**Background**

Small metal shops polish castings, sinks and fittings by hand. The work is dusty and tiring, and polishers are hard to hire. These shops need a floor-standing six-axis robot arm that carries an angle-head air polisher with a 100 mm pad and works over ordinary benches and fixtures.

**Goals**

- Reach 1.47 m from the base axis to the wrist centre, with a 10 kg payload on the tool flange. The polisher and its holder count as payload.
- Lay the disc flat on work 700 to 1,000 mm above the floor and 1.0 to 1.3 m from the base axis.
- Turn at least 300° about the base.
- Move the three main axes at 150°/s or more and the three wrist axes at 225°/s or more.
- Press on level work with 25 to 70 N while its height varies by 10 mm in all.
- Return to a taught point within 0.1 mm.
- If the controller fails, mechanical limits must halt the three main axes from full speed with the payload on.

**Constraints**

- Tool face to ISO 9409-1-50-4-M6, so that buyers can fit other tools.
- A separate control cabinet supplies 220 V and 4.6 kW; shop air is at 7 bar.
- Polishing dust and splashes: IP54.
- Bolted to the floor on no more than 600 by 600 mm.
- The arm must lift off its mounting with a 250 kg workshop hoist.
- 300 a year. This is a middle-priced product: cost matters, but the arm must hold its load all day.
- The maker is a machine builder with a general machining shop. At this volume it can't pay for hardened dies or moulds, and its fitters assemble with hand tools.

# The design

**What the bench asks of the arm**

The wrist has to stand well above the work. From the J5 axis it is 143 mm to the tool flange and about 280 mm more to the disc, 422 mm in all. For work 700 to 1,000 mm high, the wrist centre moves between 1,122 and 1,422 mm above the floor.

An arm bolted straight to the floor has its shoulder at 430 mm. At the far, high corner of the work its wrist would be √(1,031² + 992²) = 1,431 mm from the shoulder, and the links give only 1,316 mm. So the arm stands on a 585 mm pedestal, which puts the shoulder at 1,015 mm. The pedestal is a 300 mm square tube with a 10 mm wall, welded between a 530 mm floor plate and a 39 mm top plate that is milled after welding.

**Links that add up to 1.47 m**

The shoulder lies 150 mm ahead of the base axis. The lower arm is 580 mm long, the elbow is offset by 210 mm and the forearm is 705 mm. Stretched, that is 150 + 580 + √(210² + 705²) = 1,466 mm. The elbow must fold 73° up to get there, and it has 75°.

The lower arm stands on one side of the shoulder and elbow. A fork round both joints would need a second bearing at each and leave no open side for cables. The single arm hangs on the reducers' own main bearings, and its outer side becomes a cable duct.

**Weight where it costs least**

One kilogram at the wrist costs the shoulder 9.81 × 1.316 = 12.9 N·m. Halfway up the lower arm it costs 2.8 N·m. Base, turret and lower arm are therefore ductile iron, which also takes the blows of J1's and J2's stops. Elbow, forearm and wrist body are aluminium A356. All are sand cast with cores, with main walls of about 6 to 9 mm, because 300 a year won't pay for dies. Seats, bores and joint faces are then milled.

**Three heavy joints**

J1, J2 and J3 use cycloidal reducers, whose main bearings carry the links.

- **J1** bears no weight about its axis, only acceleration. A 1.5 kW motor drives through 72:22 gears and a 32.54:1 reducer: 4.77 × 106.5 × 0.8 = 406 N·m, rated 400, with 1,200 peak. At an estimated 80 kg·m² with the arm stretched, the peak brings it to 190°/s in about 0.2 s.
- **J2** holds an estimated 640 N·m with the payload far out. The reducer used at J3 bears 412 N·m and would be overloaded, so J2 has one of 784 N·m. Its motor gives 4.77 × 171 × 0.8 = 652 N·m, rated 650.
- **J3** holds an estimated 261 N·m. A 1 kW motor gives 3.18 × 126 × 0.8 = 320 N·m, and the reducer bears 412.

The J1 motor stands beside the axis, not on it. That leaves the centre free for a cable tube of 42 mm bore. Its gears have 0.08 mm of backlash, which is 0.08 / 72 / 32.54 × 1,466 = 0.05 mm at full reach.

**A wrist without cables**

Putting the J6 motor behind the tool flange would be simplest. It would also hang 1.35 kg at the far end and bend two leads through J5's 230° of travel. Instead both 200 W motors lie across the forearm, and toothed belts run down the two sides of the fork. J5 drives a strain-wave reducer in one cheek. J6's belt turns a cross shaft through the other cheek, then a mitre pair and a second reducer. J6 therefore turns when J5 does, and the controller must subtract that.

J4 has a 400 W motor in the elbow and a hollow strain-wave reducer. The ratings are 34, 33 and 24 N·m for J4, J5 and J6. A 10 kg payload at the flange face loads J4 or J5 with 98 × 0.143 = 14 N·m. J5's 33 N·m, also its reducer's limit, lets the payload's centre lie at most 33 / 98 = 0.34 m from the axis, less what the wrist itself takes.

**Pressing by springs**

A rigidly held polisher would turn every height error into force. A force sensor would need its own control loop. An air cylinder would need a regulator and a second line. Four springs between two plates do the job with 12 mm of travel. Together they have 2.4 N/mm and start 4 mm compressed. With the floating part's 22 N of weight, the disc presses with 32 N at first touch and 60 N at the upper stop.

Four guiding rods would fight each other, so only the front pair guides, 23 mm from the spindle, in bronze bushes 51 mm long. They jam only above a friction of 51 / (2 × 23) = 1.1, or 0.34 if all the force is on the disc's front rim. Greased bronze runs at about 0.1.

**Stops that bend**

A rigid stop passes the whole blow to the castings. Each stop here is a soft S355 pin with a slim neck in a polyurethane sleeve: one pin for J1, two for J2, one for J3. J1's holds the drive's peak, 1,200 / 0.178 = 6.7 kN. At the 20 mm neck, 22 mm below the blow, that is 188 MPa, against a yield of about 345. With the arm's weight, J2's and J3's pins take 18.3 and 9.5 kN, which is 513 and 472 MPa by the same sum. That yields their skin, but a round neck gives way only at 1.7 times the yield, about 590 MPa, so they hold with a slight lasting bend. A full-speed strike, estimated at 450 J, bends the neck, and pin and sleeve are then replaced.

**Leads, air and dust**

Twelve motor leads, an earth lead and the air hose rise through the J1 tube. The leads for J3 to J6 go on in a 35 mm conduit behind the lower arm's shield, with the air hose tied beside it. J5's and J6's leads pass through the hollow J4 reducer. The tool's hose bridges the wrist outside. Covers over open leads and belts have gaskets, and the cycloidal reducers have O-rings. Lip seals run on the J1 tube, the J2 and J3 input gears and J6's cross shaft.

Motors, reducers, belts, bearings, seals, connectors and the polisher are bought.

**Building and servicing it**

Turret, J1 reducer and base are joined first, while the base is open below, so the harness can be drawn through the tube. Four M16 hexagon bolts then fix the base to the pedestal, with a spanner from the side. Lower arm, elbow, forearm, wrist and tool follow. Grease plugs are reached from outside, and the J1 pin through a notch behind the tail cover. Three M12 threads take lifting eyes.

**Check against the brief**

- Reach: met, 1,466 mm, which is 1.47 m rounded.
- Payload 10 kg: to be tested. J2 has only 1.5% in hand in its worst standing pose, and the motors' data sheets must confirm their torque all day, or J2 needs a larger motor. The tool uses 4.5 kg of the payload.
- Disc flat over the work area: met. J5 stands 35° to 67° down at the four corners, inside the 30° to 85° that the polisher's hose allows.
- Base turn: met, 330°.
- Speeds: met for five axes, with 190°/s or more at J1 and J3 and 254°/s or more at the wrist. J2 is to be tested. It is geared for 173°/s, at 4,930 rpm of its motor's 5,000, but lifting the stretched arm at 150°/s takes 640 × 2.62 / 0.8 = 2.1 kW from a 1.5 kW motor, which it can give only briefly. Its torque at 4,275 rpm and its heating must be calculated first.
- Pressing force: to be tested. On level work, springs and weight give 32 to 60 N. Friction in the bushes shifts this by about a tenth, and the spindle's torque adds to that, since it pushes each front rod sideways with 0.8 / 0.058 = 14 N. On a steep face the weight no longer helps, and the force at first touch falls to 4 × 2.4 = 10 N.
- Return within 0.1 mm: to be tested; J1's gears alone may use half, and the reducers' lost motion comes on top.
- Mechanical limits: to be tested by striking them.
- ISO tool face: met, with four M6 on a 50 mm circle, a 63 mm spigot and a 31.5 mm recess.
- Supply: to be tested. The motors' ratings add up to 4.8 kW, though they don't all work at full power together; their highest combined draw must be worked out. The hoses lose an estimated 0.7 of the 7 bar, and the polisher needs 6.
- IP54: to be tested.
- Floor space: met, 530 mm square.
- Hoist: met, an estimated 160 kg of the 250, with the tool off and J2 at -65°.
- Making: met as to hardened dies and moulds, since no piece needs one. Assembly with hand tools isn't shown until the press fits' forces are known.
- Cost: not costed; castings and bought parts must be priced.

Two limits come with the tool. Its hose holds J4 to -60° to 40° and J6 to ±45°. The holder would meet the forearm with J5 at 108° up, so the controller ends J5 at 104° up while it is fitted.

design.py (build123d, millimetres) builds the pieces and their assembly, and ends with product, the parts list, where each made piece names the folder of its shop programs. Its other words: bodies: what moves as one, the first standing still; joins: how the copies of a body hold; joints: a tree, each at 0 in the pose drawn; stops: copies that meet at the end of a range; couples: gears, screws, belts and cables; springs: their two ends; cables: drawn only; order: each copy with the way it comes from, and how far; show: about six seconds of the product at work; stands: false if it is held, hung or bolted down; mounted: what a wall, door or bench holds; yearly: how many are made in a year; spec: the ratings, loads, sizes and flows of such a product; drives: what moves each axis; tools: tool points with their payload. Part 1 of 5:

FILE: design.py
"""Six-axis polishing robot: 1.47 m reach, 10 kg payload, on a steel pedestal, with a floating air polisher.

Each link is drawn in its own frame: x across the arm, -y forward, z up.
"""
import functools
import math
from collections import namedtuple

from build123d import *


# ---------------------------------------------------------------- axes and pose
PEDESTAL_H = 585
J2_AHEAD, J2_HEIGHT = 150, 430
LOWER_ARM, ELBOW_OFFSET, FOREARM = 580, 210, 705
J2_POSE, J3_POSE, J5_POSE = 25, -15, 71  # from upright, from square to the lower arm, from straight ahead

BASE_AT = Pos(0, 0, PEDESTAL_H)
ARM_AT = BASE_AT * Pos(0, -J2_AHEAD, J2_HEIGHT) * Rot(J2_POSE, 0, 0)
ELBOW_AT = ARM_AT * Pos(0, 0, LOWER_ARM) * Rot(J3_POSE, 0, 0)
FORE_AT = ELBOW_AT * Pos(0, 0, ELBOW_OFFSET)
WRIST_AT = FORE_AT * Pos(0, -FOREARM, 0) * Rot(J5_POSE - 90, 0, 0)

# ---------------------------------------------------------------- drawing aids
PITCH = {3: 0.5, 4: 0.7, 5: 0.8, 6: 1, 8: 1.25, 10: 1.5, 12: 1.75, 14: 2, 16: 2}
CLEAR = {3: 3.4, 4: 4.5, 5: 5.5, 6: 6.6, 8: 9, 10: 11, 12: 13.5, 16: 18}
COUNTERBORE = {4: 8, 5: 9.5, 6: 11, 8: 15, 10: 18, 16: 34}
LEAD_IN = 0.8  # chamfer at the mouth of every seat
FIT = 0.04  # what comes off a spigot or shaft that slips into its seat
PRESS = 0.02  # by which a seat or journal grips a bearing's ring, which also lies against a shoulder
GRIP = 0.04  # the press fit of the bushes

# Holes at places (planes whose z points out of the work); kind: plain, tap or ream; sunk: (diameter, depth) of a counterbore; point: the drill's angle.
Holes = namedtuple("Holes", "places d depth kind through sunk pitch point", defaults=("plain", True, None, None, 140))
# A stepped bore under a plane: (diameter, depth from the plane) for each step.
Seat = namedtuple("Seat", "plane steps")
# The groove of an O-ring in a face: mean diameter, depth and width. A 2 mm cord is squeezed by 20% and fills 79% of it.
Groove = namedtuple("Groove", "plane d depth width", defaults=(1.6, 2.5))


def up(z, x=0, y=0):
    return Plane((x, y, z), (1, 0, 0), (0, 0, 1))


def down(z, x=0, y=0):
    return Plane((x, y, z), (1, 0, 0), (0, 0, -1))


def right(x, y=0, z=0):
    return Plane((x, y, z), (0, 1, 0), (1, 0, 0))


def left(x, y=0, z=0):
    return Plane((x, y, z), (0, 1, 0), (-1, 0, 0))


def rear(y, x=0, z=0):
    return Plane((x, y, z), (1, 0, 0), (0, 1, 0))


def front(y, x=0, z=0):
    return Plane((x, y, z), (1, 0, 0), (0, -1, 0))


def polar(r, angle):
    return r * math.cos(math.radians(angle)), r * math.sin(math.radians(angle))


def spots(plane, *points):
    return [Plane(plane.from_local_coords(p), plane.x_dir, plane.z_dir) for p in points]


def bolt_circle(plane, d, count, start=None):
    start = 180 / count if start is None else start
    return spots(plane, *(polar(d / 2, start + 360 * k / count) for k in range(count)))


def corners(plane, a, b):
    return spots(plane, (a / 2, b / 2), (-a / 2, b / 2), (-a / 2, -b / 2), (a / 2, -b / 2))


def tapped(places, d, depth, through=False, pitch=None):
    return Holes(places, d, depth, "tap", through, None, pitch or PITCH[d])


def clearance(places, d, depth, sunk=0):
    return Holes(places, CLEAR[d], depth, sunk=(COUNTERBORE[d], sunk) if sunk else None)


def reamed(places, d, depth, through=False):
    return Holes(places, d, depth, "ream", through)


def stop_holes(places, joint):
    """A stop pin's seat, with a floor to stand on and a hole to drive it out."""
    return Holes(places, 8, STOPS[joint].seat + STOP_FLOOR, sunk=(STOP_D, STOPS[joint].seat))


def grease_ports(places, depth):
    """M10 x 1 threads for plugs, and the ways from them into the grease room."""
    return tapped(places, 10, 9, pitch=1), Holes(places, 9, depth)


def drill_depth(holes):
    """How deep the full diameter of the drill goes under a blind thread or dowel seat."""
    return holes.depth + (3 * holes.pitch if holes.kind == "tap" else 1.5)


def core_size(holes):
    return {"tap": round((holes.d - (holes.pitch or 0)) * 10 + 0.01) / 10, "ream": holes.d - 0.2, "plain": holes.d}[holes.kind]


def outline(points):
    """A flat face through (x, y, corner radius) points."""
    with BuildSketch() as sketch:
        Polygon(*(p[:2] for p in points), align=None)
        for x, y, *radius in points:
            if radius and radius[0]:
                fillet(sketch.vertices().sort_by_distance((x, y, 0))[0], radius[0])
    face = sketch.face()
    return face if face.normal_at().Z > 0 else -face


def oblong(x0, x1, y0, y1, r=0):
    return outline([(x0, y0, r), (x1, y0, r), (x1, y1, r), (x0, y1, r)])


def inset(face, by):
    return Face(face.outer_wire().offset_2d(-by)) if by else face


def disc(d, x=0, y=0):
    return Face(Wire.make_circle(d / 2, up(0, x, y)))


def prism(face, plane, length):
    with BuildPart() as part:
        extrude(plane * face, length, dir=plane.z_dir)
    return part.part


def lofted(faces, ruled=False):
    with BuildPart() as part:
        loft(faces, ruled=ruled)
    return part.part


def spun(points, plane=Plane.XY):
    """A body of revolution about the plane's z, through (radius, height, corner radius) points."""
    with BuildPart() as part:
        revolve(Plane(plane.origin, plane.x_dir, -plane.y_dir) * outline(points), Axis(plane.origin, plane.z_dir))
    return part.part


def sleeve(bore, d, z0, z1, plane=Plane.XY):
    return spun([(bore / 2, z0), (d / 2, z0), (d / 2, z1), (bore / 2, z1)], plane)


def cut(*solids):
    add(list(solids), mode=Mode.SUBTRACT)


def drill(*patterns):
    """Sinks patterns of holes into the part that is being built."""
    for holes in patterns:
        r, core = holes.d / 2, core_size(holes) / 2
        mouth = [(0, 0), (holes.sunk[0] / 2, 0), (holes.sunk[0] / 2, -holes.sunk[1]), (r, -holes.sunk[1])] if holes.sunk else [(0, 0), (r, 0)]
        deep = drill_depth(holes)
        end = [(0, -holes.depth)] if holes.through else [(core, -holes.depth), (core, -deep), (0, -deep - core / math.tan(math.radians(holes.point / 2)))]
        tool = spun([*mouth, (r, -holes.depth), *end])
        cut(*(place * tool for place in holes.places))


def bore(*seats):
    """Sinks stepped bores, each step with its lead-in."""
    for plane, steps in seats:
        points, top = [(0, 0)], 0
        for d, depth in steps:
            points += [(d / 2 + LEAD_IN, -top), (d / 2, -top - LEAD_IN), (d / 2, -depth)]
            top = depth
        cut(spun([*points, (0, -top)], plane))


def groove(*grooves):
    cut(*(sleeve(d - width, d + width, -depth, 0, plane) for plane, d, depth, width in grooves))


def mark_plane(centre, axis, outward, r):
    return Plane(Vector(centre) + Vector(outward) * (r - 2), axis, outward)


def flat_on(plane, reach=8):
    """Levels a place on a round face for a zero mark."""
    cut(prism(oblong(-reach, reach, -20, 20), plane, 4))


def blend(part, radius):
    """Rounds the edges where the last feature meets the body."""
    fillet(part.edges(Select.NEW), radius)


Motor = namedtuple("Motor", "frame pilot pilot_h circle screw flange body cap_d length shaft shaft_l collar key step", defaults=(1,))  # step: from the flange's edge in to the body
LARGE_MOTOR = Motor(102, 95, 5, 115, 8, 14, 132, 72, 170, 19, 55, 8, 6)  # 1.5 kW, J1
J2_MOTOR = Motor(130, 110, 5, 145, 8, 14, 92, 72, 130, 22, 55, 8, 6, step=7)  # 1.5 kW on a 130 flange, J2, which holds the arm's weight
MIDDLE_MOTOR = Motor(90, 80, 3, 100, 6, 10, 110, 66, 142, 19, 35, 5, 6)  # 1 kW on a 90 flange, J3
J4_MOTOR = Motor(60, 50, 3, 70, 5, 7, 94, 54, 114, 14, 30, 7, 5)  # 400 W, J4
SMALL_MOTOR = Motor(60, 50, 3, 70, 5, 7, 78, 54, 98, 11, 30, 7, 4)  # 200 W, J5 and J6

# Cycloidal reducers: flange, the spigots before and behind it, the output carrier, and their screw circles.
Cycloid = namedtuple("Cycloid", "d flange spigot nose tail carrier hollow case_circle case_count case_screw out_circle out_count out_screw")
J1_REDUCER = Cycloid(222, 22, 182, 26, 14, 150, 66, 204, 8, 10, 120, 9, 10)
J2_REDUCER = Cycloid(189, 24, 160, 26, 18, 140, 24, 175, 16, 8, 106, 12, 10)
J3_REDUCER = Cycloid(159, 16, 133, 7, 36, 110, 24, 146, 16, 6, 84, 12, 8)
CARRIER_PROUD, CARRIER_PILOT = 6, 3
LARGE_RING, SMALL_RING = 87, 67  # O-rings 85 x 2 and 65 x 2, which keep the grease in

# The stops of J1, J2 and J3 lie past the controller's limits, and each pin is its stop's fuse: soft steel, with a slim neck in a polyurethane sleeve.
# It holds the 6.7, 18.3 and 9.5 kN of peak torque and the loaded arm's weight. A strike at full speed with the payload (450, 280 and 120 J) bends the neck
# by 45, 28 and 23 degrees at 26, 26 and 15 kN: 270, 270 and 105 MPa on the seat, and under 170 MPa in tab and lugs. Pin and sleeve are then renewed
Stop = namedtuple("Stop", "seat neck out lever")  # the length in the casting; the neck's diameter and length; how far out from the casting it is struck
STOPS = {"J1": Stop(36, 20, 33, 22), "J2": Stop(36, 20, 33, 22), "J3": Stop(44, 16, 32, 20)}
STOP_D, STOP_TAPER, STOP_FLOOR, SLEEVE_D, SLEEVE_GRIP = 25, 3, 5, 30, 0.5


def carrier_face(size):
    return size.flange + size.nose + CARRIER_PROUD


# Strain-wave reducers, size 20 (J5, J6) and size 32, hollow (J4).
WAVE_D, WAVE_FLANGE, WAVE_BODY, WAVE_LENGTH, WAVE_CIRCLE = 90, 10, 70, 40, 82
WAVE_OUT_D, WAVE_OUT_CIRCLE, WAVE_PILOT, WAVE_BEARING_Z = 56, 44, 2, 27
J4_D, J4_FLANGE, J4_BODY, J4_LENGTH, J4_CIRCLE, J4_OUT_CIRCLE, J4_SHAFT, J4_HOLLOW = 142, 14, 110, 55, 96, 130, 45, 33

# ---------------------------------------------------------------- pedestal
FLOOR_W, FLOOR_T, FLOOR_R = 530, 15, 25
COLUMN_W, COLUMN_WALL, COLUMN_R = 300, 10, 15
TOP_W, TOP_T, TOP_R = 376, 39, 6
FOOT_SPACING, BASE_DOWEL_SPACING = 258, 304
ANCHOR_HOLES = Holes(corners(up(FLOOR_T), 470, 314), 18, FLOOR_T)
LEVELLING_TAPS = tapped(corners(up(FLOOR_T), 320, 464), 12, FLOOR_T, through=True)
FLOOR_VENT = Holes([up(FLOOR_T)], 60, FLOOR_T)
TOP_TAPS = tapped(corners(up(TOP_T), FOOT_SPACING, FOOT_SPACING), 16, 28)
TOP_HOLES = Holes(corners(up(TOP_T), 324, 324), 18, TOP_T)
TOP_SPARES = tapped(corners(up(TOP_T), 350, 350), 6, 12)
TOP_DOWELS = reamed(bolt_circle(up(TOP_T), BASE_DOWEL_SPACING, 2, 0), 10, 14)


def make_floor_plate():
    with BuildPart() as part:
        with BuildSketch():
            RectangleRounded(FLOOR_W, FLOOR_W, FLOOR_R)
        extrude(amount=FLOOR_T)
        drill(ANCHOR_HOLES, LEVELLING_TAPS, FLOOR_VENT)
    return part.part


def make_column():
    with BuildPart() as part:
        with BuildSketch():
            RectangleRounded(COLUMN_W, COLUMN_W, COLUMN_R)
            RectangleRounded(COLUMN_W - 2 * COLUMN_WALL, COLUMN_W - 2 * COLUMN_WALL, COLUMN_R - COLUMN_WALL, mode=Mode.SUBTRACT)
        extrude(amount=PEDESTAL_H - FLOOR_T - TOP_T)
    return part.part


def make_top_plate():
    with BuildPart() as part:
        with BuildSketch():
            RectangleRounded(TOP_W, TOP_W, TOP_R)
        extrude(amount=TOP_T)
        drill(TOP_TAPS, TOP_HOLES, TOP_SPARES, TOP_DOWELS)
    return part.part


# ---------------------------------------------------------------- base
FOOT_W, FOOT_CORNER, FOOT_T = 338, 49, 22
FOOT_RIB_X, FOOT_RIB_T, FOOT_RIB_Z = 70, 10, 42
BASE_R, BASE_H, BASE_WALL = 161, 126, 7
TURRET_Z = 130  # the turret's underside, on the J1 reducer's flange
J1_CARRIER_Z = TURRET_Z - carrier_face(J1_REDUCER)
BASE_DECK_Z, BASE_HUB_R, BASE_HUB_Z = 58, 84, J1_CARRIER_Z + CARRIER_PILOT
BOWL_Z, BASE_RIB_T, BASE_RIBS = 76, 10, (45, 135, 225, 315)  # the deck is 14 thick, with a rib toward each bolt
BOX_W, BOX_Y, BOX_Z0, BOX_Z1 = 218, 296, 6, 114
BOX_PAD = oblong(-102, 102, 164, 290, 6)
HATCH_Y = 245
HATCH = oblong(-82, 82, HATCH_Y - 32, HATCH_Y + 32, 8)
PORT_Z = 58
PORT = oblong(-84, 84, -38, 38, 8)
TUBE_D, TUBE_BORE, TUBE_FLANGE, TUBE_CIRCLE = 48, 42, 76, 63  # J1 cable tube
FOOT_HOLES = clearance(corners(up(FOOT_T), FOOT_SPACING, FOOT_SPACING), 16, FOOT_T, sunk=2)
FOOT_DOWELS = reamed(bolt_circle(down(0), BASE_DOWEL_SPACING, 2, 0), 10, 10.3)
J1_CARRIER_SEAT = Seat(up(BASE_HUB_Z), [(J1_REDUCER.carrier, CARRIER_PILOT)])
TUBE_SEAT = Seat(down(BASE_DECK_Z), [(TUBE_D, J1_CARRIER_Z - BASE_DECK_Z)])
J1_CARRIER_HOLES = clearance(bolt_circle(down(BASE_DECK_Z), J1_REDUCER.out_circle, J1_REDUCER.out_count, 0), 10, J1_CARRIER_Z - BASE_DECK_Z)
TUBE_TAPS = tapped(bolt_circle(down(BASE_DECK_Z), TUBE_CIRCLE, 4), 4, 10)
HATCH_PITCH, HATCH_ROW = 46, 37.5  # twelve screws keep the gasket squeezed all round
HATCH_SCREWS = [(k * HATCH_PITCH, y) for y in (-HATCH_ROW, 0, HATCH_ROW) for k in range(-2, 3) if y or abs(k) == 2]
HATCH_TAPS = tapped(spots(up(BOX_Z1, 0, HATCH_Y), *HATCH_SCREWS), 4, 10, through=True)
PORT_TAPS = tapped(corners(rear(BOX_Y, 0, PORT_Z), 190, 76), 5, 10, through=True)
# The J1 stop pin stands in a channel, which gives it room to bend and drains to the side
J1_STOP_Y, J1_STOP_Z, J1_STOP_BOSS, CHANNEL_X, CHANNEL_W = 178, 95, 26, -46, 32
STOP_CHANNEL = oblong(CHANNEL_X, BOX_W / 2 + 16, J1_STOP_Y - CHANNEL_W / 2, J1_STOP_Y + CHANNEL_W / 2, 12)
J1_STOP_HOLE = stop_holes([up(J1_STOP_Z, 0, J1_STOP_Y)], "J1")
# J1's grease drains from under the reducer: down beside the cable tube, and out along a rib to a plug in the wall
DRAIN_ANGLE, DRAIN_Z, DRAIN_R, DRAIN_RIB = 20, 66, 30, 22
DRAIN = Plane((*polar(BASE_R + 0.5, DRAIN_ANGLE), DRAIN_Z), (0, 0, 1), (*polar(1, DRAIN_ANGLE), 0))
DRAIN_TAP = tapped([DRAIN], 12, 12, pitch=1.5)
DRAIN_WAYS = [Holes([place], d, depth, through=False, point=118)
              for place, d, depth in ((DRAIN, 10, BASE_R - DRAIN_R - 2), (up(J1_CARRIER_Z, *polar(DRAIN_R, DRAIN_ANGLE)), 7, 8))]
BASE_EARTH_TAP = tapped([up(BOX_Z0 + 18, 68, 232)], 5, 10)  # under the hatch
J1_MARK_X = -70
BASE_MARK = Plane((J1_MARK_X, 194, BOX_Z1), (0, 1, 0), (0, 0, 1))
FOOT_GROOVE, FOOT_CORD = Groove(down(0), 324, 2.4, 4), 3
J1_CARRIER_GROOVE = Groove(up(J1_CARRIER_Z), LARGE_RING)
CLIP_Y, CLIP_SCREW_X = 190, 24  # the cable clip on the box's floor
CLIP_HOLE = clearance([down(BOX_Z0, CLIP_SCREW_X, CLIP_Y)], 5, BASE_WALL)


@functools.cache
def base_rooms():
    """The cored room under the deck and in the rear box."""
    with BuildPart() as part:
        add(prism(oblong(-BOX_W / 2 + BASE_WALL, BOX_W / 2 - BASE_WALL, 100, BOX_Y - 10, 5), up(BOX_Z0 + BASE_WALL), BOX_Z1 - BOX_Z0 - BASE_WALL - 10))
        cut(sleeve(0, 2 * BASE_R, 0, BASE_H))
        add(prism(oblong(-45, 45, -20, 20, 10), rear(120, 0, 33), 60))
        add(prism(HATCH, up(BOX_Z1 - 12), 24))
        add(prism(PORT, rear(BOX_Y - 12, 0, PORT_Z), 24))
        add(spun([(0, -12), (141, -12), (141, 20, 4), (152, 28, 6), (152, BASE_DECK_Z + 4, 6),
                  (BASE_HUB_R + 8, BASE_DECK_Z + 4, 6), (BASE_HUB_R, BASE_DECK_Z - 2), (0, BASE_DECK_Z - 2)]))
        rib = prism(outline([(BASE_HUB_R + 6, BOWL_Z - 8), (BASE_R - 4, FOOT_T + 6), (BASE_R - 4, BOWL_Z - 8)]), front(BASE_RIB_T / 2), BASE_RIB_T)
        cut(*(Rot(0, 0, angle) * rib for angle in BASE_RIBS))
        cut(Rot(0, 0, DRAIN_ANGLE) * prism(oblong(BASE_HUB_R - 10, BASE_R, -DRAIN_RIB / 2, DRAIN_RIB / 2), up(BASE_DECK_Z - 2), 10))
        wall = CHANNEL_W / 2 + BASE_WALL
        cut(prism(oblong(-J1_STOP_BOSS, J1_STOP_BOSS, 130, J1_STOP_Y + wall, 18), up(J1_STOP_Z - J1_STOP_HOLE.depth), J1_STOP_HOLE.depth),
            prism(oblong(CHANNEL_X - BASE_WALL, BOX_W, J1_STOP_Y - wall, J1_STOP_Y + wall, 16), up(J1_STOP_Z - BASE_WALL), 30))
        cut(spun([(0, 0), (8, 0), (10, -14), (0, -14)], BASE_EARTH_TAP.places[0]))
    return part.part


@functools.cache
def base_body(stock=0):
    w, c = FOOT_W / 2, FOOT_W / 2 - FOOT_CORNER
    foot = outline([(x, y, 14) for x, y in [(w, -c), (w, c), (c, w), (-c, w), (-w, c), (-w, -c), (-c, -w), (c, -w)]])
    with BuildPart() as part:
        add(lofted([up(-stock) * foot, up(FOOT_T) * inset(foot, 0.6)]))
        add(spun([(0, 10), (BASE_R + 4, 10), (BASE_R + 4, FOOT_T - 1), (BASE_R + 1, FOOT_T + 3, 6), (BASE_R - 1, BASE_H, 2), (0, BASE_H)]))
        for x in (-FOOT_RIB_X, FOOT_RIB_X):  # ribs beside the bolts
            rib = lofted([up(z, x) * oblong(lean - FOOT_RIB_T / 2, FOOT_RIB_T / 2 - lean, y, -130, 2) for z, y, lean in ((FOOT_T - 1, 1 - w, 0), (FOOT_RIB_Z, -140, 1.5))])
            add([Rot(0, 0, angle) * rib for angle in (-90, 0, 90)])
        box = [up(z) * oblong(-BOX_W / 2 + lean, BOX_W / 2 - lean, 60, BOX_Y + stock) for z, lean in ((BOX_Z0, -1), (BOX_Z1 - 3, 1))]
        add(lofted(box))
        add(lofted([up(z) * inset(BOX_PAD, lean) for z, lean in ((BOX_Z1 - 4, -0.3), (BOX_Z1 + stock, 0))]))
        # the bowl round the J1 reducer
        cut(spun([(0, BASE_HUB_Z + stock), (BASE_HUB_R - stock / 2, BASE_HUB_Z + stock), (BASE_HUB_R + 3, BOWL_Z, 4), (BASE_R - BASE_WALL - 3, BOWL_Z, 6),
                  (BASE_R - BASE_WALL - 1, BASE_H + 1), (0, BASE_H + 1)]))
    return part.part


def make_base():
    with BuildPart() as part:
        add(base_body())
        cut(base_rooms(), sleeve(0, 2 * BASE_HUB_R + 16, BASE_DECK_Z - 4, BASE_DECK_Z), prism(STOP_CHANNEL, up(J1_STOP_Z), BOX_Z1 - J1_STOP_Z))
        bore(J1_CARRIER_SEAT, TUBE_SEAT)
        groove(FOOT_GROOVE, J1_CARRIER_GROOVE)
        drill(FOOT_HOLES, FOOT_DOWELS, J1_CARRIER_HOLES, TUBE_TAPS, HATCH_TAPS, PORT_TAPS, J1_STOP_HOLE, CLIP_HOLE, BASE_EARTH_TAP, DRAIN_TAP, *DRAIN_WAYS)
    return part.part


# ---------------------------------------------------------------- turret
SKIRT_R, DECK_Z, J1_RING_R, TAB_W, TAB_Z = 180, 184, 116, 28, J1_STOP_Z + STOPS["J1"].lever
TAIL_W, TAIL_Y0, TAIL_Y1, TAIL_Z, TAIL_LEAN = 334, 14, 188, 211, 1.6
GEAR_MODULE, PINION_TEETH, WHEEL_TEETH = 2, 22, 72
J1_MOTOR_Y, J1_MOTOR_Z = GEAR_MODULE * (PINION_TEETH + WHEEL_TEETH) / 2, 214
GEAR_ROOM_D, GEAR_ROOM_Z = 176, 176
# Ball bearings: bore, outside, width, the inner ring's outside, and the balls. The outer ring of each slides in an H7 bore, clear of the shoulder.
Bearing = namedtuple("Bearing", "bore d width inner ball")
WHEEL_BEARING, SUPPORT_BEARING, BEARING_FLOAT = Bearing(60, 78, 10, 65, 5.4), Bearing(80, 100, 10, 86, 5.6), 1  # 6812 and 6816
WHEEL_BOSS_D, WHEEL_BOSS_Z, WHEEL_BOSS_TOP = 96, 172, 194  # in the gear room's roof, for the J1 wheel's bearing and the tube's seal
J2_SEAT_X, J2_MOTOR_X, J2_RING_R, J2_BOSS_R, J2_ROOM_D = -61, 42, 100, 92, 154
J2_PAD = oblong(-J2_MOTOR.frame / 2, J2_MOTOR.frame / 2, -J2_MOTOR.frame / 2, J2_MOTOR.frame / 2, 28)  # under the motor's flange and its screws
SIDE_BOX_X, SIDE_BOX_Y0, SIDE_BOX_Y1, SIDE_BOX_Z = -120, -92, 26, 303
SIDE_PORT = left(SIDE_BOX_X, -33, 250)
GLAND_PORT = right(86, -28, 258)
DOME_X, DOME_Y, DOME_Z = 136, -26, 198
DECK_BOSS = up(202, 54, -140)
# The arm is hoisted without its tool by three DIN 580 M12 eyes, two on the tail and one on the shoulder, on legs that meet 2 m over its foot.
# With J2 at -65 and the other axes at 0, its centre of mass lies 45 or more inside the three legs, which carry 905, 465 and 270 N
LIFT_X, LIFT_Y, LIFT_DEPTH, SHOULDER_EYE_X = 100, 164, 24, 20
EYE_FLAT_R, EYE_FLAT_DEPTH = 17, 2  # the shoulder's eye sits on a flat, which runs out toward the motor
J2_STOP_R, J2_STOP_ANGLES = 118, (112, -87)  # forward from upright
NECK = [(160, -66, 100, -142, 34, 24), (205, -60, 88, -143, 34, 22), (260, -58, 78, -164, 30, 22),
        (315, -56, 58, -192, -14, 20), (370, -52, 36, -214, -62, 18), (420, -50, 26, -226, -76, 16)]  # z, x0, x1, y0, y1, r
J2_FACE, J2_MOTOR_FACE, J1_MOTOR_FACE = left(J2_SEAT_X, -J2_AHEAD, J2_HEIGHT), right(J2_MOTOR_X, -J2_AHEAD, J2_HEIGHT), up(J1_MOTOR_Z, 0, J1_MOTOR_Y)
INPUT_D, INPUT_SEAL, SEAL_W = 34, 52, 7  # lip seal 34 x 52 x 7 on the input gears
TUBE_SEAL = 62  # lip seal 48 x 62 x 7
J1_SEAT = Seat(down(TURRET_Z), [(J1_REDUCER.spigot, J1_REDUCER.tail + 1)])
TUBE_SEAL_Z = WHEEL_BOSS_Z + WHEEL_BEARING.width + BEARING_FLOAT + SEAL_W
WHEEL_SEAT = Seat(down(WHEEL_BOSS_Z), [(WHEEL_BEARING.d, WHEEL_BEARING.width + BEARING_FLOAT), (TUBE_SEAL, TUBE_SEAL_Z - WHEEL_BOSS_Z),
                                       (TUBE_D + 4, WHEEL_BOSS_TOP - WHEEL_BOSS_Z)])
PILOT_GAP = 0.2
J1_MOTOR_SEAT = Seat(J1_MOTOR_FACE, [(LARGE_MOTOR.pilot, LARGE_MOTOR.pilot_h + PILOT_GAP)])
J1_MOTOR_GROOVE = Groove(J1_MOTOR_FACE.offset(-LARGE_MOTOR.pilot_h - PILOT_GAP), LARGE_RING, 1.6 - PILOT_GAP)
J2_SEAT = Seat(J2_FACE, [(J2_REDUCER.spigot, J2_REDUCER.tail + 1)])
J2_MOTOR_SEAT = Seat(J2_MOTOR_FACE, [(J2_MOTOR.pilot, J2_MOTOR.collar), (INPUT_SEAL, J2_MOTOR.collar + SEAL_W), (INPUT_D + 6, 20)])
J1_CASE_TAPS = tapped(bolt_circle(down(TURRET_Z), J1_REDUCER.case_circle, J1_REDUCER.case_count), 10, 21)
J1_MOTOR_TAPS = tapped(bolt_circle(J1_MOTOR_FACE, LARGE_MOTOR.circle, 4), 8, 14)
J2_CASE_TAPS = tapped(bolt_circle(J2_FACE, J2_REDUCER.case_circle, J2_REDUCER.case_count), 8, 18)
J2_MOTOR_TAPS = tapped(bolt_circle(J2_MOTOR_FACE, J2_MOTOR.circle, 4), 8, 13)
J2_STOP_HOLES = stop_holes([left(J2_SEAT_X, -J2_AHEAD - polar(J2_STOP_R, a)[1], J2_HEIGHT + polar(J2_STOP_R, a)[0]) for a in J2_STOP_ANGLES], "J2")
SIDE_PORT_TAPS = tapped(corners(SIDE_PORT, 88, 62), 5, 10, through=True)
GLAND_PORT_TAPS = tapped(corners(GLAND_PORT, 70, 40), 5, 23, through=True)
LIFTING_TAPS = tapped([up(TAIL_Z, x, LIFT_Y) for x in (-LIFT_X, LIFT_X)], 12, LIFT_DEPTH, through=True)
SHOULDER_EYE = up(J2_HEIGHT + J2_BOSS_R - EYE_FLAT_DEPTH, SHOULDER_EYE_X, -J2_AHEAD)
SHOULDER_EYE_TAP = tapped([SHOULDER_EYE], 12, LIFT_DEPTH)
TAIL_FACE = Plane((0, TAIL_Y1, TURRET_Z), (-1, 0, 0), (0, TAIL_Z - TURRET_Z, TAIL_LEAN))
TAIL_WALL, TAIL_NOTCH = 9, oblong(-45, 45, -20, 58, 10)  # behind the tail's cover; the J1 stop pin is renewed through it
TAIL_TAPS = tapped(corners(TAIL_FACE.shift_origin(TAIL_FACE.from_local_coords((0, 38))), 296, 56), 4, TAIL_WALL, through=True)
TURRET_EARTH_TAP = tapped([left(-72, -56, 228)], 5, 10)  # behind the conduit plate
TURRET_MARK = Plane(TAIL_FACE.from_local_coords((-J1_MARK_X, 7)), TAIL_FACE.y_dir, TAIL_FACE.z_dir)
TURRET_GREASE = grease_ports([up(TAIL_Z, -62, 34), up(TAIL_Z, 66, 46)], 38)  # inlet and vent; the spent grease leaves by the base's drain
J2_GREASE = grease_ports([Plane((14, -J2_AHEAD + polar(J2_BOSS_R, a)[0], J2_HEIGHT + polar(J2_BOSS_R, a)[1]), (1, 0, 0), (0, *polar(1, a))) for a in (0, 50)], 20)
SIDE_WINDOW, GLAND_WINDOW = oblong(-36, 36, -30, 30, 10), oblong(-27, 27, -22, 22, 8)


def neck(wall=0, rows=NECK):
    return lofted([up(z) * oblong(x0 + wall, x1 - wall, y0 + wall, y1 - wall, r - wall) for z, x0, x1, y0, y1, r in rows])


def j2_boss(stock=0):
    w = J2_MOTOR_X - J2_SEAT_X
    return spun([(0, -stock), (J2_RING_R, -stock), (J2_RING_R, 40, 6), (J2_BOSS_R - 5, 51, 6), (J2_BOSS_R - 5, 58, 6), (J2_BOSS_R, 65, 6), (J2_BOSS_R, w - 3, 10),
                 (72, w - 3), (71, w + stock), (0, w + stock)], right(J2_SEAT_X, -J2_AHEAD, J2_HEIGHT))


@functools.cache
def turret_body(stock=0):
    with BuildPart() as part:
        add(spun([(0, TURRET_Z), (SKIRT_R, TURRET_Z), (SKIRT_R - 0.5, 142, 3), (SKIRT_R - 6, 144, 2), (SKIRT_R - 7, 152, 6), (142, DECK_Z, 30), (0, DECK_Z)]))
        add(neck())
        blend(part, 12)
        for x in (-DOME_X, DOME_X):
            add(spun([(0, 150), (28, 150), (19, DOME_Z, 9), (0, DOME_Z)], up(0, x, DOME_Y)))
            blend(part, 8)
        tail = lofted([up(z) * oblong(-TAIL_W / 2 + lean, TAIL_W / 2 - lean, TAIL_Y0 + lean, TAIL_Y1 - lean, 8) for z, lean in ((TURRET_Z, 0), (TAIL_Z, TAIL_LEAN))])
        add(tail.fillet(4, tail.edges().group_by(Axis.Z)[-1]))
        add(j2_boss(stock))
        add(lofted([J2_MOTOR_FACE.offset(z) * inset(J2_PAD, lean) for z, lean in ((-5, -0.5), (stock, 0))]))
        add(sleeve(0, 2 * J1_RING_R, TURRET_Z - stock, TURRET_Z + 10))
        add(prism(oblong(SIDE_BOX_X, -22, SIDE_BOX_Y0, SIDE_BOX_Y1), up(DECK_Z - 10), TAIL_Z - DECK_Z + 12))
        box = prism(oblong(SIDE_BOX_X - stock, -22, SIDE_BOX_Y0, SIDE_BOX_Y1), up(TAIL_Z + 2), SIDE_BOX_Z - TAIL_Z - 2)
        add(box.fillet(6, box.edges().filter_by(Axis.X).group_by(Axis.Z)[-1]))
        add(prism(outline([(-128, 170), (-85, 170), (-85, SIDE_BOX_Z - 2), (-112, SIDE_BOX_Z - 2, 8)]), right(-76), 18))  # rib under the J2 ring
        add(prism(outline([(-160, 303), (-190, 303, 6), (-250, 376), (-160, 376)]), right(-54), 20))  # buttress under the front stop
        add(prism(outline([(-160, 280), (-232, 392, 10), (-160, 392)]), right(12), 16))  # web under the motor's boss
        add(spun([(0, 0), (11, 0, 4), (14, -36), (0, -36)], DECK_BOSS))
        add(prism(oblong(-43, 43, -28, 28, 8), GLAND_PORT.offset(-26), 26 + stock))
        add(lofted([J1_MOTOR_FACE.offset(z) * inset(oblong(-55, 55, -54, 55, 10), lean) for z, lean in ((-10, -0.5), (stock, 0))]))
        for place in J2_STOP_HOLES.places:
            toward = (place.origin - J2_FACE.origin).normalized()
            add(prism(outline([(-28, -35), (22, -20, 20), (22, 20, 20), (-28, 35)]), Plane(place.origin, toward, (1, 0, 0)).offset(-stock), J2_STOP_HOLES.depth + stock))
        add(lofted([up(z) * oblong(150 + lean, 164 - lean, -66 + lean, -44 - lean, 4) for z, lean in ((146, 0), (228, 1.5))]))  # post for the motor leads
        add(lofted([up(z) * oblong(lean - TAB_W / 2, TAB_W / 2 - lean, -SKIRT_R - 3, -SKIRT_R + 13 - lean, 2) for z, lean in ((TAB_Z, 1), (TURRET_Z + 8, 0))]))  # J1 stop tab
    return part.part


@functools.cache
def turret_rooms():
    """The cored rooms: for the cables, for J2's grease, for the J1 gears, and the relief under the deck."""
    floor = GEAR_ROOM_Z + 13
    with BuildPart() as cable_room:
        add(neck(7))
        add(prism(oblong(SIDE_BOX_X + 10, -30, SIDE_BOX_Y0 + 7, SIDE_BOX_Y1 - 7, 4), up(floor), SIDE_BOX_Z - 7 - floor))
        split(bisect_by=up(floor), keep=Keep.TOP)
        cut(sleeve(0, WHEEL_BEARING.d, floor, WHEEL_BOSS_TOP))
        add(sleeve(0, TUBE_D + 8, WHEEL_BOSS_TOP, WHEEL_BOSS_TOP + 25))
        cut(spun([(0, -100), (97, -100), (97, -30), (85, -18), (85, 100), (0, 100)], right(0, -J2_AHEAD, J2_HEIGHT)), prism(oblong(-100, 100, -300, 0), up(J2_HEIGHT - 60), 100))
        add(prism(SIDE_WINDOW, SIDE_PORT.offset(-14), 40))
        add(prism(GLAND_WINDOW, GLAND_PORT.offset(-30), 56))
        earth = TURRET_EARTH_TAP.places[0].origin
        cut(prism(oblong(earth.Y - 8, earth.Y + 8, floor - 10, earth.Z + 8, 7), right(earth.X), 16))
    w = J2_MOTOR_X - J2_SEAT_X
    with BuildPart() as grease_room:
        add(spun([(0, -30), (J2_ROOM_D / 2, -30), (J2_ROOM_D / 2, w - 20, 10), (0, w - 20)], right(J2_SEAT_X, -J2_AHEAD, J2_HEIGHT)))
        cut(spun([(0, -36), (12, -36, 4), (14, 2), (0, 2)], SHOULDER_EYE))
    with BuildPart() as gear_room:
        r, z = WHEEL_BOSS_D / 2, WHEEL_BOSS_Z - 2.5
        add(spun([(0, 100), (GEAR_ROOM_D / 2, 100), (GEAR_ROOM_D / 2, GEAR_ROOM_Z, 6), (r - 1, GEAR_ROOM_Z), (r - 3, z), (35, z), (34, z + 11),
                  (23, z + 11), (22, WHEEL_BOSS_TOP), (0, WHEEL_BOSS_TOP)]))
        add(sleeve(0, 58, TURRET_Z + 18, J1_MOTOR_Z + 30, up(0, 0, J1_MOTOR_Y)))
    with BuildPart() as relief:
        add(spun([(GEAR_ROOM_D / 2 + 10, 100), (166, 100), (166, 149, 6), (139, DECK_Z - 7, 20), (GEAR_ROOM_D / 2 + 10, DECK_Z - 7, 6)]))
        add(prism(oblong(TAIL_WALL - TAIL_W / 2, TAIL_W / 2 - TAIL_WALL, TAIL_Y0 + TAIL_WALL, TAIL_Y1 - TAIL_WALL, 6), up(100), TAIL_Z - 107))
        add([spun([(0, 146), (21, 146), (13, DOME_Z - 7, 4), (0, DOME_Z - 7)], up(0, x, DOME_Y)) for x in (-DOME_X, DOME_X)])  # the domes are hollow
        rim = spun([(160, 100), (SKIRT_R - 7, 100), (SKIRT_R - 8, 135), (160, 143)])  # the skirt's rim is as thin as its wall, except round the stop tab
        add(rim - prism(oblong(-1.5 * TAB_W, 1.5 * TAB_W, -SKIRT_R, 0), up(100), 50))
        cut(sleeve(0, 2 * J1_RING_R, 90, 160), sleeve(0, GEAR_ROOM_D + 22, 90, TAIL_Z), sleeve(0, 76, 90, TAIL_Z, up(0, 0, J1_MOTOR_Y)))
        cut(prism(oblong(-62, 62, 0, 158, 10), up(J1_MOTOR_Z - 22), 30), prism(oblong(-125, 100, -10, 42), up(DECK_Z - 5), 40))
        cut(*(prism(oblong(x - 14, x + 14, LIFT_Y - 14, TAIL_Y1 + 10, 12), up(TAIL_Z - LIFT_DEPTH), LIFT_DEPTH) for x in (-LIFT_X, LIFT_X)))
        add(prism(TAIL_NOTCH, TAIL_FACE.offset(-TAIL_WALL - 3), TAIL_WALL + 4))
    return cable_room.part, grease_room.part, gear_room.part, relief.part


def make_turret():
    with BuildPart() as part:
        add(turret_body())
        cut(*turret_rooms(), sleeve(0, WHEEL_BOSS_D, WHEEL_BOSS_Z - 3, WHEEL_BOSS_Z), prism(oblong(-EYE_FLAT_R, 30, -30, 30), SHOULDER_EYE, EYE_FLAT_DEPTH + 1))
        bore(J1_SEAT, WHEEL_SEAT, J1_MOTOR_SEAT, J2_SEAT, J2_MOTOR_SEAT)
        groove(J1_MOTOR_GROOVE)
        drill(J1_CASE_TAPS, J1_MOTOR_TAPS, J2_CASE_TAPS, J2_MOTOR_TAPS, J2_STOP_HOLES, SIDE_PORT_TAPS, GLAND_PORT_TAPS)
        drill(LIFTING_TAPS, SHOULDER_EYE_TAP, TAIL_TAPS, TURRET_EARTH_TAP, *TURRET_GREASE, *J2_GREASE)
    return part.part


# ---------------------------------------------------------------- lower arm
ARM_X = J2_SEAT_X - carrier_face(J2_REDUCER) + CARRIER_PILOT  # the inner faces of both hubs
J3_SEAT_X = ARM_X - CARRIER_PILOT + carrier_face(J3_REDUCER)
HUB2_R, HUB2_X, HUB3_R, HUB3_X, HUB_DISH = 76, -170, 70, -158, 10
SHIELD_Z0, SHIELD_Z1, SHIELD_X0, SHIELD_X1, SHIELD_T = 128, 516, -237, -214, 2
ARM_ROWS = [(0, -122, -176, 75, 60), (70, -126, -182, 67, 56), (150, -134, -185, 60, 52), (330, -132, -177, 53, 45), (470, -129, -170, 55, 39),
            (525, -123, -167, 62, 37), (580, -120, -164, 69, 36)]  # z, inner x, crease x, half width, half width at the shield
ARM_WALL = 6


def shield_x(z):
    return SHIELD_X0 + (SHIELD_X1 - SHIELD_X0) * (z - SHIELD_Z0) / (SHIELD_Z1 - SHIELD_Z0)


SHIELD_PLANE = Plane((SHIELD_X0, 0, SHIELD_Z0), (SHIELD_X1 - SHIELD_X0, 0, SHIELD_Z1 - SHIELD_Z0), (SHIELD_Z0 - SHIELD_Z1, 0, SHIELD_X1 - SHIELD_X0))
SHIELD_L = math.hypot(SHIELD_Z1 - SHIELD_Z0, SHIELD_X1 - SHIELD_X0)
SHIELD_SCREWS = [(13, 0), (SHIELD_L - 13, 0)]
SHIELD_TAPS = tapped(spots(SHIELD_PLANE, *SHIELD_SCREWS), 5, 8, through=True)
HUB2_SEAT = Seat(right(ARM_X), [(J2_REDUCER.carrier, CARRIER_PILOT)])
HUB3_SEAT = Seat(right(ARM_X, 0, LOWER_ARM), [(J3_REDUCER.carrier, CARRIER_PILOT)])
HUB2_HOLES = clearance(bolt_circle(left(HUB2_X + HUB_DISH), J2_REDUCER.out_circle, J2_REDUCER.out_count), 10, ARM_X - HUB2_X - HUB_DISH, sunk=9)
HUB3_HOLES = clearance(bolt_circle(left(HUB3_X + HUB_DISH, 0, LOWER_ARM), J3_REDUCER.out_circle, J3_REDUCER.out_count), 8, ARM_X - HUB3_X - HUB_DISH, sunk=7)
HUB2_GROOVE, HUB3_GROOVE = Groove(HUB2_SEAT.plane.offset(-CARRIER_PILOT), LARGE_RING), Groove(HUB3_SEAT.plane.offset(-CARRIER_PILOT), SMALL_RING)
HUB2_POCKET, HUB3_POCKET, J2_DOWEL_R, J3_DOWEL_R, HUB_DOWEL = 38, 29, 64, 49, 6
# Each carrier's pilot centres its hub; the dowel only clocks it, in a slot that points at the axis
DOWEL_SLOT_L, DOWEL_SLOT_W, DOWEL_SLOT_DEPTH = 8, HUB_DOWEL + FIT, 9
DOWEL_SLOTS = [Plane((ARM_X - CARRIER_PILOT - DOWEL_SLOT_DEPTH, 0, z), (0, 0, 1), (1, 0, 0)) for z in (J2_DOWEL_R, LOWER_ARM - J3_DOWEL_R)]  # their floors
HUB_GREASE = tapped([left(HUB2_X + HUB_DISH), left(HUB3_X + HUB_DISH, 0, LOWER_ARM)], 10, 9, through=True, pitch=1)
EYE_TAP = tapped([right(-121, -14, 376)], 8, 18, through=True)
J2_MARK_ANGLE, J3_MARK_ANGLE = -2, 10  # each pair of marks meets with its joint at zero
ARM_MARKS = [mark_plane((-123, 0, z), (1, 0, 0), (0, *polar(-1, angle)), r) for z, angle, r in ((0, J2_MARK_ANGLE, HUB2_R), (LOWER_ARM, J3_MARK_ANGLE, HUB3_R))]
J2_LUG_T, J3_LUG_T, J3_LUG_ANGLE = 28, 26, -6
J2_LUG_X, J3_LUG_X = J2_SEAT_X - STOPS["J2"].lever, J3_SEAT_X - STOPS["J3"].lever
ARM_WINDOWS = (190, 310, 430)  # core windows behind the shield
DUCT_PAD_X, DUCT_PADS, DUCT_SCREW_Y = -175, (250, 370), 26  # pads between the windows, for the conduit's clips
DUCT_TAPS = tapped([left(DUCT_PAD_X, -DUCT_SCREW_Y, z) for z in DUCT_PADS], 5, 10)


@functools.cache
def arm_body(stock=0):
    sections = [up(z) * outline([(xi, -w + 2, 10), (xi + 1.5, 0, 400), (xi, w - 2, 10), (xc, w, 20), (shield_x(z), ws), (shield_x(z), -ws), (xc, -w, 20)])
                for z, xi, xc, w, ws in ARM_ROWS]
    with BuildPart() as part:
        add(lofted(sections))
        # the flanks run out into the hubs
        cut(prism(outline([(-260, -10), (HUB2_X + 1, -10), (HUB2_X + 1, 30, 60), (-190, 92, 60), (SHIELD_X0, SHIELD_Z0), (-260, SHIELD_Z0)]), front(100), 200))
        cut(prism(outline([(-260, SHIELD_Z1), (SHIELD_X1, SHIELD_Z1), (HUB3_X + 1, 548, 25), (HUB3_X + 1, 600), (-260, 600)]), front(100), 200))
        for z, r, x in ((0, HUB2_R, HUB2_X), (LOWER_ARM, HUB3_R, HUB3_X)):
            add(spun([(0, x), (r, x, 4), (r, ARM_X + stock), (0, ARM_X + stock)], right(0, 0, z)))
        # stop lugs: one for J2, two for J3
        add(prism(outline([(-140, J2_STOP_R - 12), (J2_LUG_X, J2_STOP_R - 12, 4), (J2_LUG_X, 172, 6), (-140, 182)]), front(J2_LUG_T / 2), J2_LUG_T))
        add(prism(outline([(-136, 440), (J3_LUG_X, 444, 4), (J3_LUG_X, 488, 4), (-136, 488)]), front(-26), 22))
        add(prism(outline([(-152, 63), (-115, 63), (-115, 83, 3), (J3_LUG_X, 83, 2), (J3_LUG_X, 108, 5), (-130, 108, 10)]),
                  Plane((0, 0, LOWER_ARM), (1, 0, 0), (0, *polar(-1, J3_LUG_ANGLE))).offset(-J3_LUG_T / 2), J3_LUG_T))
        add(spun([(0, 0), (11, 0), (14, -14), (0, -14)], EYE_TAP.places[0]))
        for plane in ARM_MARKS:
            flat_on(plane)
    return part.part

@functools.cache
def arm_rooms():
    """The duct for the conduit, the cell behind it with its windows, and the hubs' dishes."""
    def floor(z):
        return HUB2_X + (HUB3_X - HUB2_X) * z / LOWER_ARM
    with BuildPart() as part:
        add(lofted([up(z) * outline([(floor(z) - 2, -w + ARM_WALL + 1, 4), (floor(z) - 2, w - ARM_WALL - 1, 4), (shield_x(z) + 8, ws - ARM_WALL + 1, 4),
                                     (shield_x(z) + 8, -ws + ARM_WALL - 1, 4)]) for z, xi, xc, w, ws in ARM_ROWS]))
        add(prism(outline([(26, -42, 8), (SHIELD_L - 26, -29, 8), (SHIELD_L - 26, 29, 8), (26, 42, 8)]), SHIELD_PLANE.offset(-14), 40))
        add(lofted([up(z) * oblong(floor(z) + 4, xi - ARM_WALL, -w + ARM_WALL + 2, w - ARM_WALL - 2, 5)
                    for z, xi, w in ((84, -128, 65), (150, -134, 60), (330, -133, 53), (470, -130, 54), (502, -127, 57))]))
        cut(prism(oblong(floor(0) + 2, ARM_X, 70, 150), front(7), 14))  # a web carries the J2 stop lug through the cell
        cut(*(prism(oblong(-DUCT_SCREW_Y - 9, 8, -9, 9, 6), right(DUCT_PAD_X, 0, z), floor(z) - DUCT_PAD_X) for z in DUCT_PADS))
        for z in ARM_WINDOWS:
            add(prism(oblong(-24, 24, -36, 36, 20), left(floor(z) + 8, 0, z), 16))
        for z, r, x in ((0, HUB2_R, HUB2_X), (LOWER_ARM, HUB3_R, HUB3_X)):
            add(spun([(0, x - 26), (r - 8, x - 26), (r - 8, x), (r - 11, x + HUB_DISH, 3), (0, x + HUB_DISH)], right(0, 0, z)))
    pockets = [spun([(0, x), (r - 2, x, 8), (r, ARM_X + 30), (0, ARM_X + 30)], right(0, 0, z))
               for z, r, x in ((0, HUB2_POCKET, HUB2_X + HUB_DISH + 9), (LOWER_ARM, HUB3_POCKET, HUB3_X + HUB_DISH + 9))]
    return part.part, *pockets


def make_lower_arm():
    with BuildPart() as part:
        add(arm_body())
        cut(*arm_rooms())
        bore(HUB2_SEAT, HUB3_SEAT)
        groove(HUB2_GROOVE, HUB3_GROOVE)
        with BuildSketch(*DOWEL_SLOTS):
            SlotOverall(DOWEL_SLOT_L, DOWEL_SLOT_W)
        extrude(amount=DOWEL_SLOT_DEPTH, mode=Mode.SUBTRACT)
        drill(HUB2_HOLES, HUB3_HOLES, HUB_GREASE, SHIELD_TAPS, DUCT_TAPS, EYE_TAP)
    return part.part


SHIELD = outline([(0, -53, 3), (SHIELD_L, -37, 3), (SHIELD_L, 37, 3), (0, 53, 3)])
SHIELD_HOLES = clearance(spots(up(SHIELD_T), *SHIELD_SCREWS), 5, SHIELD_T)


def make_cable_shield():
    with BuildPart() as part:
        extrude(SHIELD, SHIELD_T)
        drill(SHIELD_HOLES)
    return part.part


# ---------------------------------------------------------------- belt drives: HTD 3M, 9 wide
BELT_PITCH, BELT_W, BELT_T, PITCH_LINE = 3, 9, 1.2, 0.38
Belt = namedtuple("Belt", "length motor_teeth teeth")
J4_BELT, J5_BELT, J6_BELT = Belt(267, 40, 56), Belt(771, 30, 40), Belt(600, 30, 32)
BELT_OUT = 22  # from a motor's face to the middle of its belt


def pitch_radius(teeth):
    return teeth * BELT_PITCH / math.pi / 2


def centres(belt):
    """The distance between a motor and its driven pulley."""
    free = belt.length - BELT_PITCH * (belt.teeth + belt.motor_teeth) / 2
    return round((free + math.sqrt(free ** 2 - 8 * (pitch_radius(belt.teeth) - pitch_radius(belt.motor_teeth)) ** 2)) / 4, 1)


PLATE_T, PLATE_SLOTS = 5, (84, 30)
MOTOR_PLATE = outline([(-51, -22, 5), (-30, -30, 10), (30, -30, 10), (51, -22, 5), (51, 22, 5), (30, 30, 10), (-30, 30, 10), (-51, 22, 5)])

# ---------------------------------------------------------------- elbow
J3_MOTOR_X, J3_RING_R, J3_DRUM_R, J3_ROOM_D = 16, 90, 86, 126
HOUSING_R, HOUSING_W, HOUSING_Z, HOUSING_FRONT, HOUSING_REAR, ELBOW_WALL = 84, 148, 94, -245, -89, 7
ROOT_Y = -250  # the J4 reducer's output face
J4_SEAT_Y = ROOT_Y + J4_LENGTH
J4_WALL_Y, J4_MOTOR_Y, J4_MOTOR_Z = J4_SEAT_Y + 14, -150, ELBOW_OFFSET - centres(J4_BELT)
TOP_PAD_Z, TOP_PAD = 303, oblong(-48, 48, -205, -97, 8)
J3_STOP_R, J3_STOP_ANGLE = 102, -109  # forward from upright
J3_FACE, J3_MOTOR_FACE, J4_FACE = left(J3_SEAT_X), right(J3_MOTOR_X), front(HOUSING_FRONT, 0, ELBOW_OFFSET)
CONDUIT_PORT = left(-HOUSING_W / 2 - 8, -120, 142)
J3_SEAT = Seat(J3_FACE, [(J3_REDUCER.spigot, J3_REDUCER.tail + 1)])
J3_MOTOR_SEAT = Seat(J3_MOTOR_FACE, [(MIDDLE_MOTOR.pilot, MIDDLE_MOTOR.collar), (INPUT_SEAL, MIDDLE_MOTOR.collar + SEAL_W), (INPUT_D + 6, 18)])
J4_SEAT = Seat(J4_FACE, [(J4_D + 4, J4_SEAT_Y - HOUSING_FRONT - 8), (J4_BODY, J4_SEAT_Y - HOUSING_FRONT), (66, J4_WALL_Y - HOUSING_FRONT)])
J3_CASE_TAPS = tapped(bolt_circle(J3_FACE, J3_REDUCER.case_circle, J3_REDUCER.case_count), J3_REDUCER.case_screw, 16)
J3_MOTOR_TAPS = tapped(bolt_circle(J3_MOTOR_FACE, MIDDLE_MOTOR.circle, 4), 6, 12)
J3_STOP_HOLE = stop_holes([left(J3_SEAT_X, -polar(J3_STOP_R, J3_STOP_ANGLE)[1], polar(J3_STOP_R, J3_STOP_ANGLE)[0])], "J3")
J4_RING_HOLES = clearance(bolt_circle(rear(J4_WALL_Y, 0, ELBOW_OFFSET), J4_CIRCLE, 8), 6, J4_WALL_Y - J4_SEAT_Y, sunk=6.5)
J4_PLATE_TAPS = tapped(corners(rear(J4_MOTOR_Y - PLATE_T, 0, J4_MOTOR_Z), *PLATE_SLOTS), 5, 12)
LEDGE_BEDS = [oblong(x0, x1, J4_MOTOR_Z - 33, J4_MOTOR_Z + 33, 9) for x0, x1 in ((-56, -24), (24, 56))]
COVER_SCREWS = [(x * side, z) for side in (1, -1) for x, z in ((58, ELBOW_OFFSET + 47), (64, 168), (46, 105))]
ELBOW_COVER_TAPS = tapped([rear(HOUSING_REAR, x, z) for x, z in COVER_SCREWS], 5, 12)
TOP_PAD_TAPS = tapped(corners(up(TOP_PAD_Z, 0, -151), 64, 84), 6, 10)
CONDUIT_TAP = tapped([CONDUIT_PORT], 36, 15, through=True, pitch=1.5)
J3_GLAND_TAP = tapped([right(HOUSING_W / 2, -122, 138)], 25, ELBOW_WALL, through=True, pitch=1.5)
J4_MARK_SIDE = (polar(-1, 17)[0], 0, polar(-1, 17)[1])
ELBOW_MARK = mark_plane((0, HOUSING_FRONT + 6, ELBOW_OFFSET), (0, 1, 0), J4_MARK_SIDE, HOUSING_R)
J3_GREASE = grease_ports([Plane((-41, *polar(124, -77)), (1, 0, 0), (0, *polar(1, -77))), Plane((-30, *polar(100, 30)), (1, 0, 0), (0, *polar(1, 30)))], 60)
ELBOW_EARTH_TAP = tapped([rear(J4_WALL_Y, 0, ELBOW_OFFSET + 62)], 5, 10)
ELBOW_NECK = [(-70, -52, -238, 90), (-30, -69, -241, 56), (6, -66, -241, 56)]  # x, z at the drum, y and z at the front


@functools.cache
def housing_outline():
    """The J4 housing from the front: a barrel, with the motor's room below it."""
    with BuildSketch() as sketch:
        add(disc(2 * HOUSING_R, 0, ELBOW_OFFSET))
        add(oblong(-HOUSING_W / 2, HOUSING_W / 2, HOUSING_Z, ELBOW_OFFSET, 26))
        fillet([v for v in sketch.vertices() if 160 < v.Y < 180], 30)
    return sketch.face()


def elbow_neck():
    """The neck from the J3 drum up to the housing; its underside is bevelled toward the lower arm."""
    with BuildPart() as part:
        add(lofted([right(x) * outline([(-45, z0), (y1, z1, 14), (y1 - 2, 125), (-94, 125), (-94, 89, 4), (-10, 78), (20, 0)]) for x, z0, y1, z1 in ELBOW_NECK], ruled=True))
        sides = part.edges().group_by(Axis.X)
        fillet([e for e in (*sides[0], *sides[-1]) if e.center().Y < -100 and e.center().Z < 124], 8)
    return part.part


@functools.cache
def elbow_body(stock=0):
    with BuildPart() as housing:
        add(prism(housing_outline(), front(HOUSING_REAR + stock), HOUSING_REAR - HOUSING_FRONT + 2 * stock))
        add(lofted([up(z) * inset(TOP_PAD, lean) for z, lean in ((270, -1), (TOP_PAD_Z + stock, 0))]))
        blend(housing, 3)
    with BuildPart() as part:
        add(elbow_neck())
        add(spun([(0, J3_SEAT_X + 4), (J3_DRUM_R, J3_SEAT_X + 4), (J3_DRUM_R, J3_MOTOR_X - 1, 2), (0, J3_MOTOR_X - 1)], right(0)))
        blend(part, 6)
        add(housing.part)
        add(spun([(0, J3_SEAT_X - stock), (J3_RING_R - 3 - stock, J3_SEAT_X - stock), (J3_RING_R, J3_SEAT_X + 3), (J3_RING_R, -74, 3), (J3_DRUM_R - 8, -68),
                  (57, -68), (57, J3_MOTOR_X + stock), (0, J3_MOTOR_X + stock)], right(0)))
        add(spun([(0, stock), (25, stock), (27, -16), (0, -16)], CONDUIT_PORT))
        ear = J3_STOP_HOLE.places[0].origin
        add(prism(outline([(-30, -38), (24, -22, 22), (24, 22, 22), (-30, 38)]), Plane(ear, (0, ear.Y, ear.Z), (1, 0, 0)).offset(-stock), J3_STOP_HOLE.depth + stock))
        for plug, height in zip(J3_GREASE[0].places, (50, 24)):
            add(spun([(0, 0), (12, 0, 3), (14, -height), (0, -height)], plug))
        flat_on(ELBOW_MARK, 9)
    return part.part


@functools.cache
def elbow_rooms():
    """The cored rooms: for the J4 motor and the cables down into the neck, for the J4 reducer, and for J3's grease."""
    with BuildPart() as part:
        add(prism(inset(housing_outline(), ELBOW_WALL), front(HOUSING_REAR + 30), HOUSING_REAR + 30 - J4_WALL_Y))
        add(lofted([right(x) * outline([(y0, z0, 4), (-228, z1, 6), (-228, 112, 6), (-103, 112, 4), (-103, 80, 4), (-52, 74, 3), (-82, 30, 60)])
                    for x, y0, z0, z1 in ((-62, -90, -4, 94), (-30, -84, -32, 60), (-1, -84, -30, 60))], ruled=True))
        for x0, x1 in ((34, 90), (-90, -34)):  # ledges for the motor plate
            cut(prism(oblong(x0, x1, J4_MOTOR_Z - 23, J4_MOTOR_Z + 23, 6), front(J4_MOTOR_Y - PLATE_T + 2), 40))
        for x, z in COVER_SCREWS:
            cut(prism(screw_lug(housing_outline(), x, z, COVER_BOSS_R), front(HOUSING_REAR + 40), 60))
        add(prism(oblong(-58, 58, HOUSING_Z + ELBOW_WALL + 2, 131, 8), front(J4_WALL_Y + 4), 58))
        add(spun([(0, -1), (13, -1), (11, 3), (0, 3)], front(J4_WALL_Y, 0, J4_MOTOR_Z)))  # clears the motor's shaft
    reducer_room = spun([(0, 30), (70, 30), (70, -39, 4), (52, -39), (52, -47), (30, -47), (30, -66), (0, -66)], J4_FACE)
    grease_room = spun([(0, J3_SEAT_X - 30), (J3_ROOM_D / 2, J3_SEAT_X - 30), (J3_ROOM_D / 2, -46, 4), (76, -42, 6), (75, -2, 10), (0, -2)], right(0))
    return part.part, reducer_room, grease_room


def make_elbow():
    with BuildPart() as part:
        add(elbow_body())
        cut(*elbow_rooms(), *(prism(ledge, front(J4_MOTOR_Y), PLATE_T) for ledge in LEDGE_BEDS))
        bore(J3_SEAT, J3_MOTOR_SEAT, J4_SEAT)
        drill(J3_CASE_TAPS, J3_MOTOR_TAPS, J3_STOP_HOLE, J4_RING_HOLES, J4_PLATE_TAPS, ELBOW_EARTH_TAP, ELBOW_COVER_TAPS, TOP_PAD_TAPS, CONDUIT_TAP, J3_GLAND_TAP, *J3_GREASE)
    return part.part


ELBOW_COVER_H, COVER_TOP, COVER_WALL, COVER_BOSS_R, FORK_BOSS_R = 60, 4, 5, 7.5, 6
ELBOW_COVER_HOLES = clearance([up(ELBOW_COVER_H, x, z) for x, z in COVER_SCREWS], 5, ELBOW_COVER_H, sunk=ELBOW_COVER_H - 35)


def dished(face, rows):
    """A cover's body: an outline that draws in by (height, inset) rows."""
    return lofted([up(z) * inset(face, by) for z, by in rows], ruled=True)


def screw_lug(face, x, y, r):
    """A boss round a screw that runs out into the nearest wall of an outline."""
    toward = (face.outer_wire().closest_points((x, y, 0))[0] - Vector(x, y)).normalized()
    return Plane((x, y), toward, (0, 0, 1)) * outline([(-r, -r, r - 0.5), (20, -r - 4), (20, r + 4), (-r, r, r - 0.5)])


def cover_dome(face, height, lean, edge, stock):
    with BuildPart() as part:
        add(dished(face, [(-stock, 0), (height, lean)]))
        fillet(part.edges().group_by(Axis.Z)[-1], edge)
    return part.part


def cover_room(face, height, lean, edge, screws, boss):
    with BuildPart() as part:
        add(dished(face, [(-3, COVER_WALL), (height - COVER_TOP, COVER_WALL + lean)]))
        fillet(part.edges().group_by(Axis.Z)[-1], edge - COVER_WALL)
        cut(*(prism(screw_lug(face, x, y, boss), up(-4), height + 4) for x, y in screws))
    return part.part


def elbow_cover_dome(stock=0):
    return cover_dome(housing_outline(), ELBOW_COVER_H, 2, 20, stock)


def elbow_cover_room():
    return cover_room(housing_outline(), ELBOW_COVER_H, 2, 20, COVER_SCREWS, COVER_BOSS_R)


def make_elbow_cover():
    with BuildPart() as part:
        add(elbow_cover_dome())
        cut(elbow_cover_room())
        drill(ELBOW_COVER_HOLES)
    return part.part


# ---------------------------------------------------------------- forearm
FORE_X, FORK_X, POCKET_X, CHEEK_R, THROAT_Y, FORE_WALL = 99, 76, 86, 65, -598, 6
ROOT_R = 78
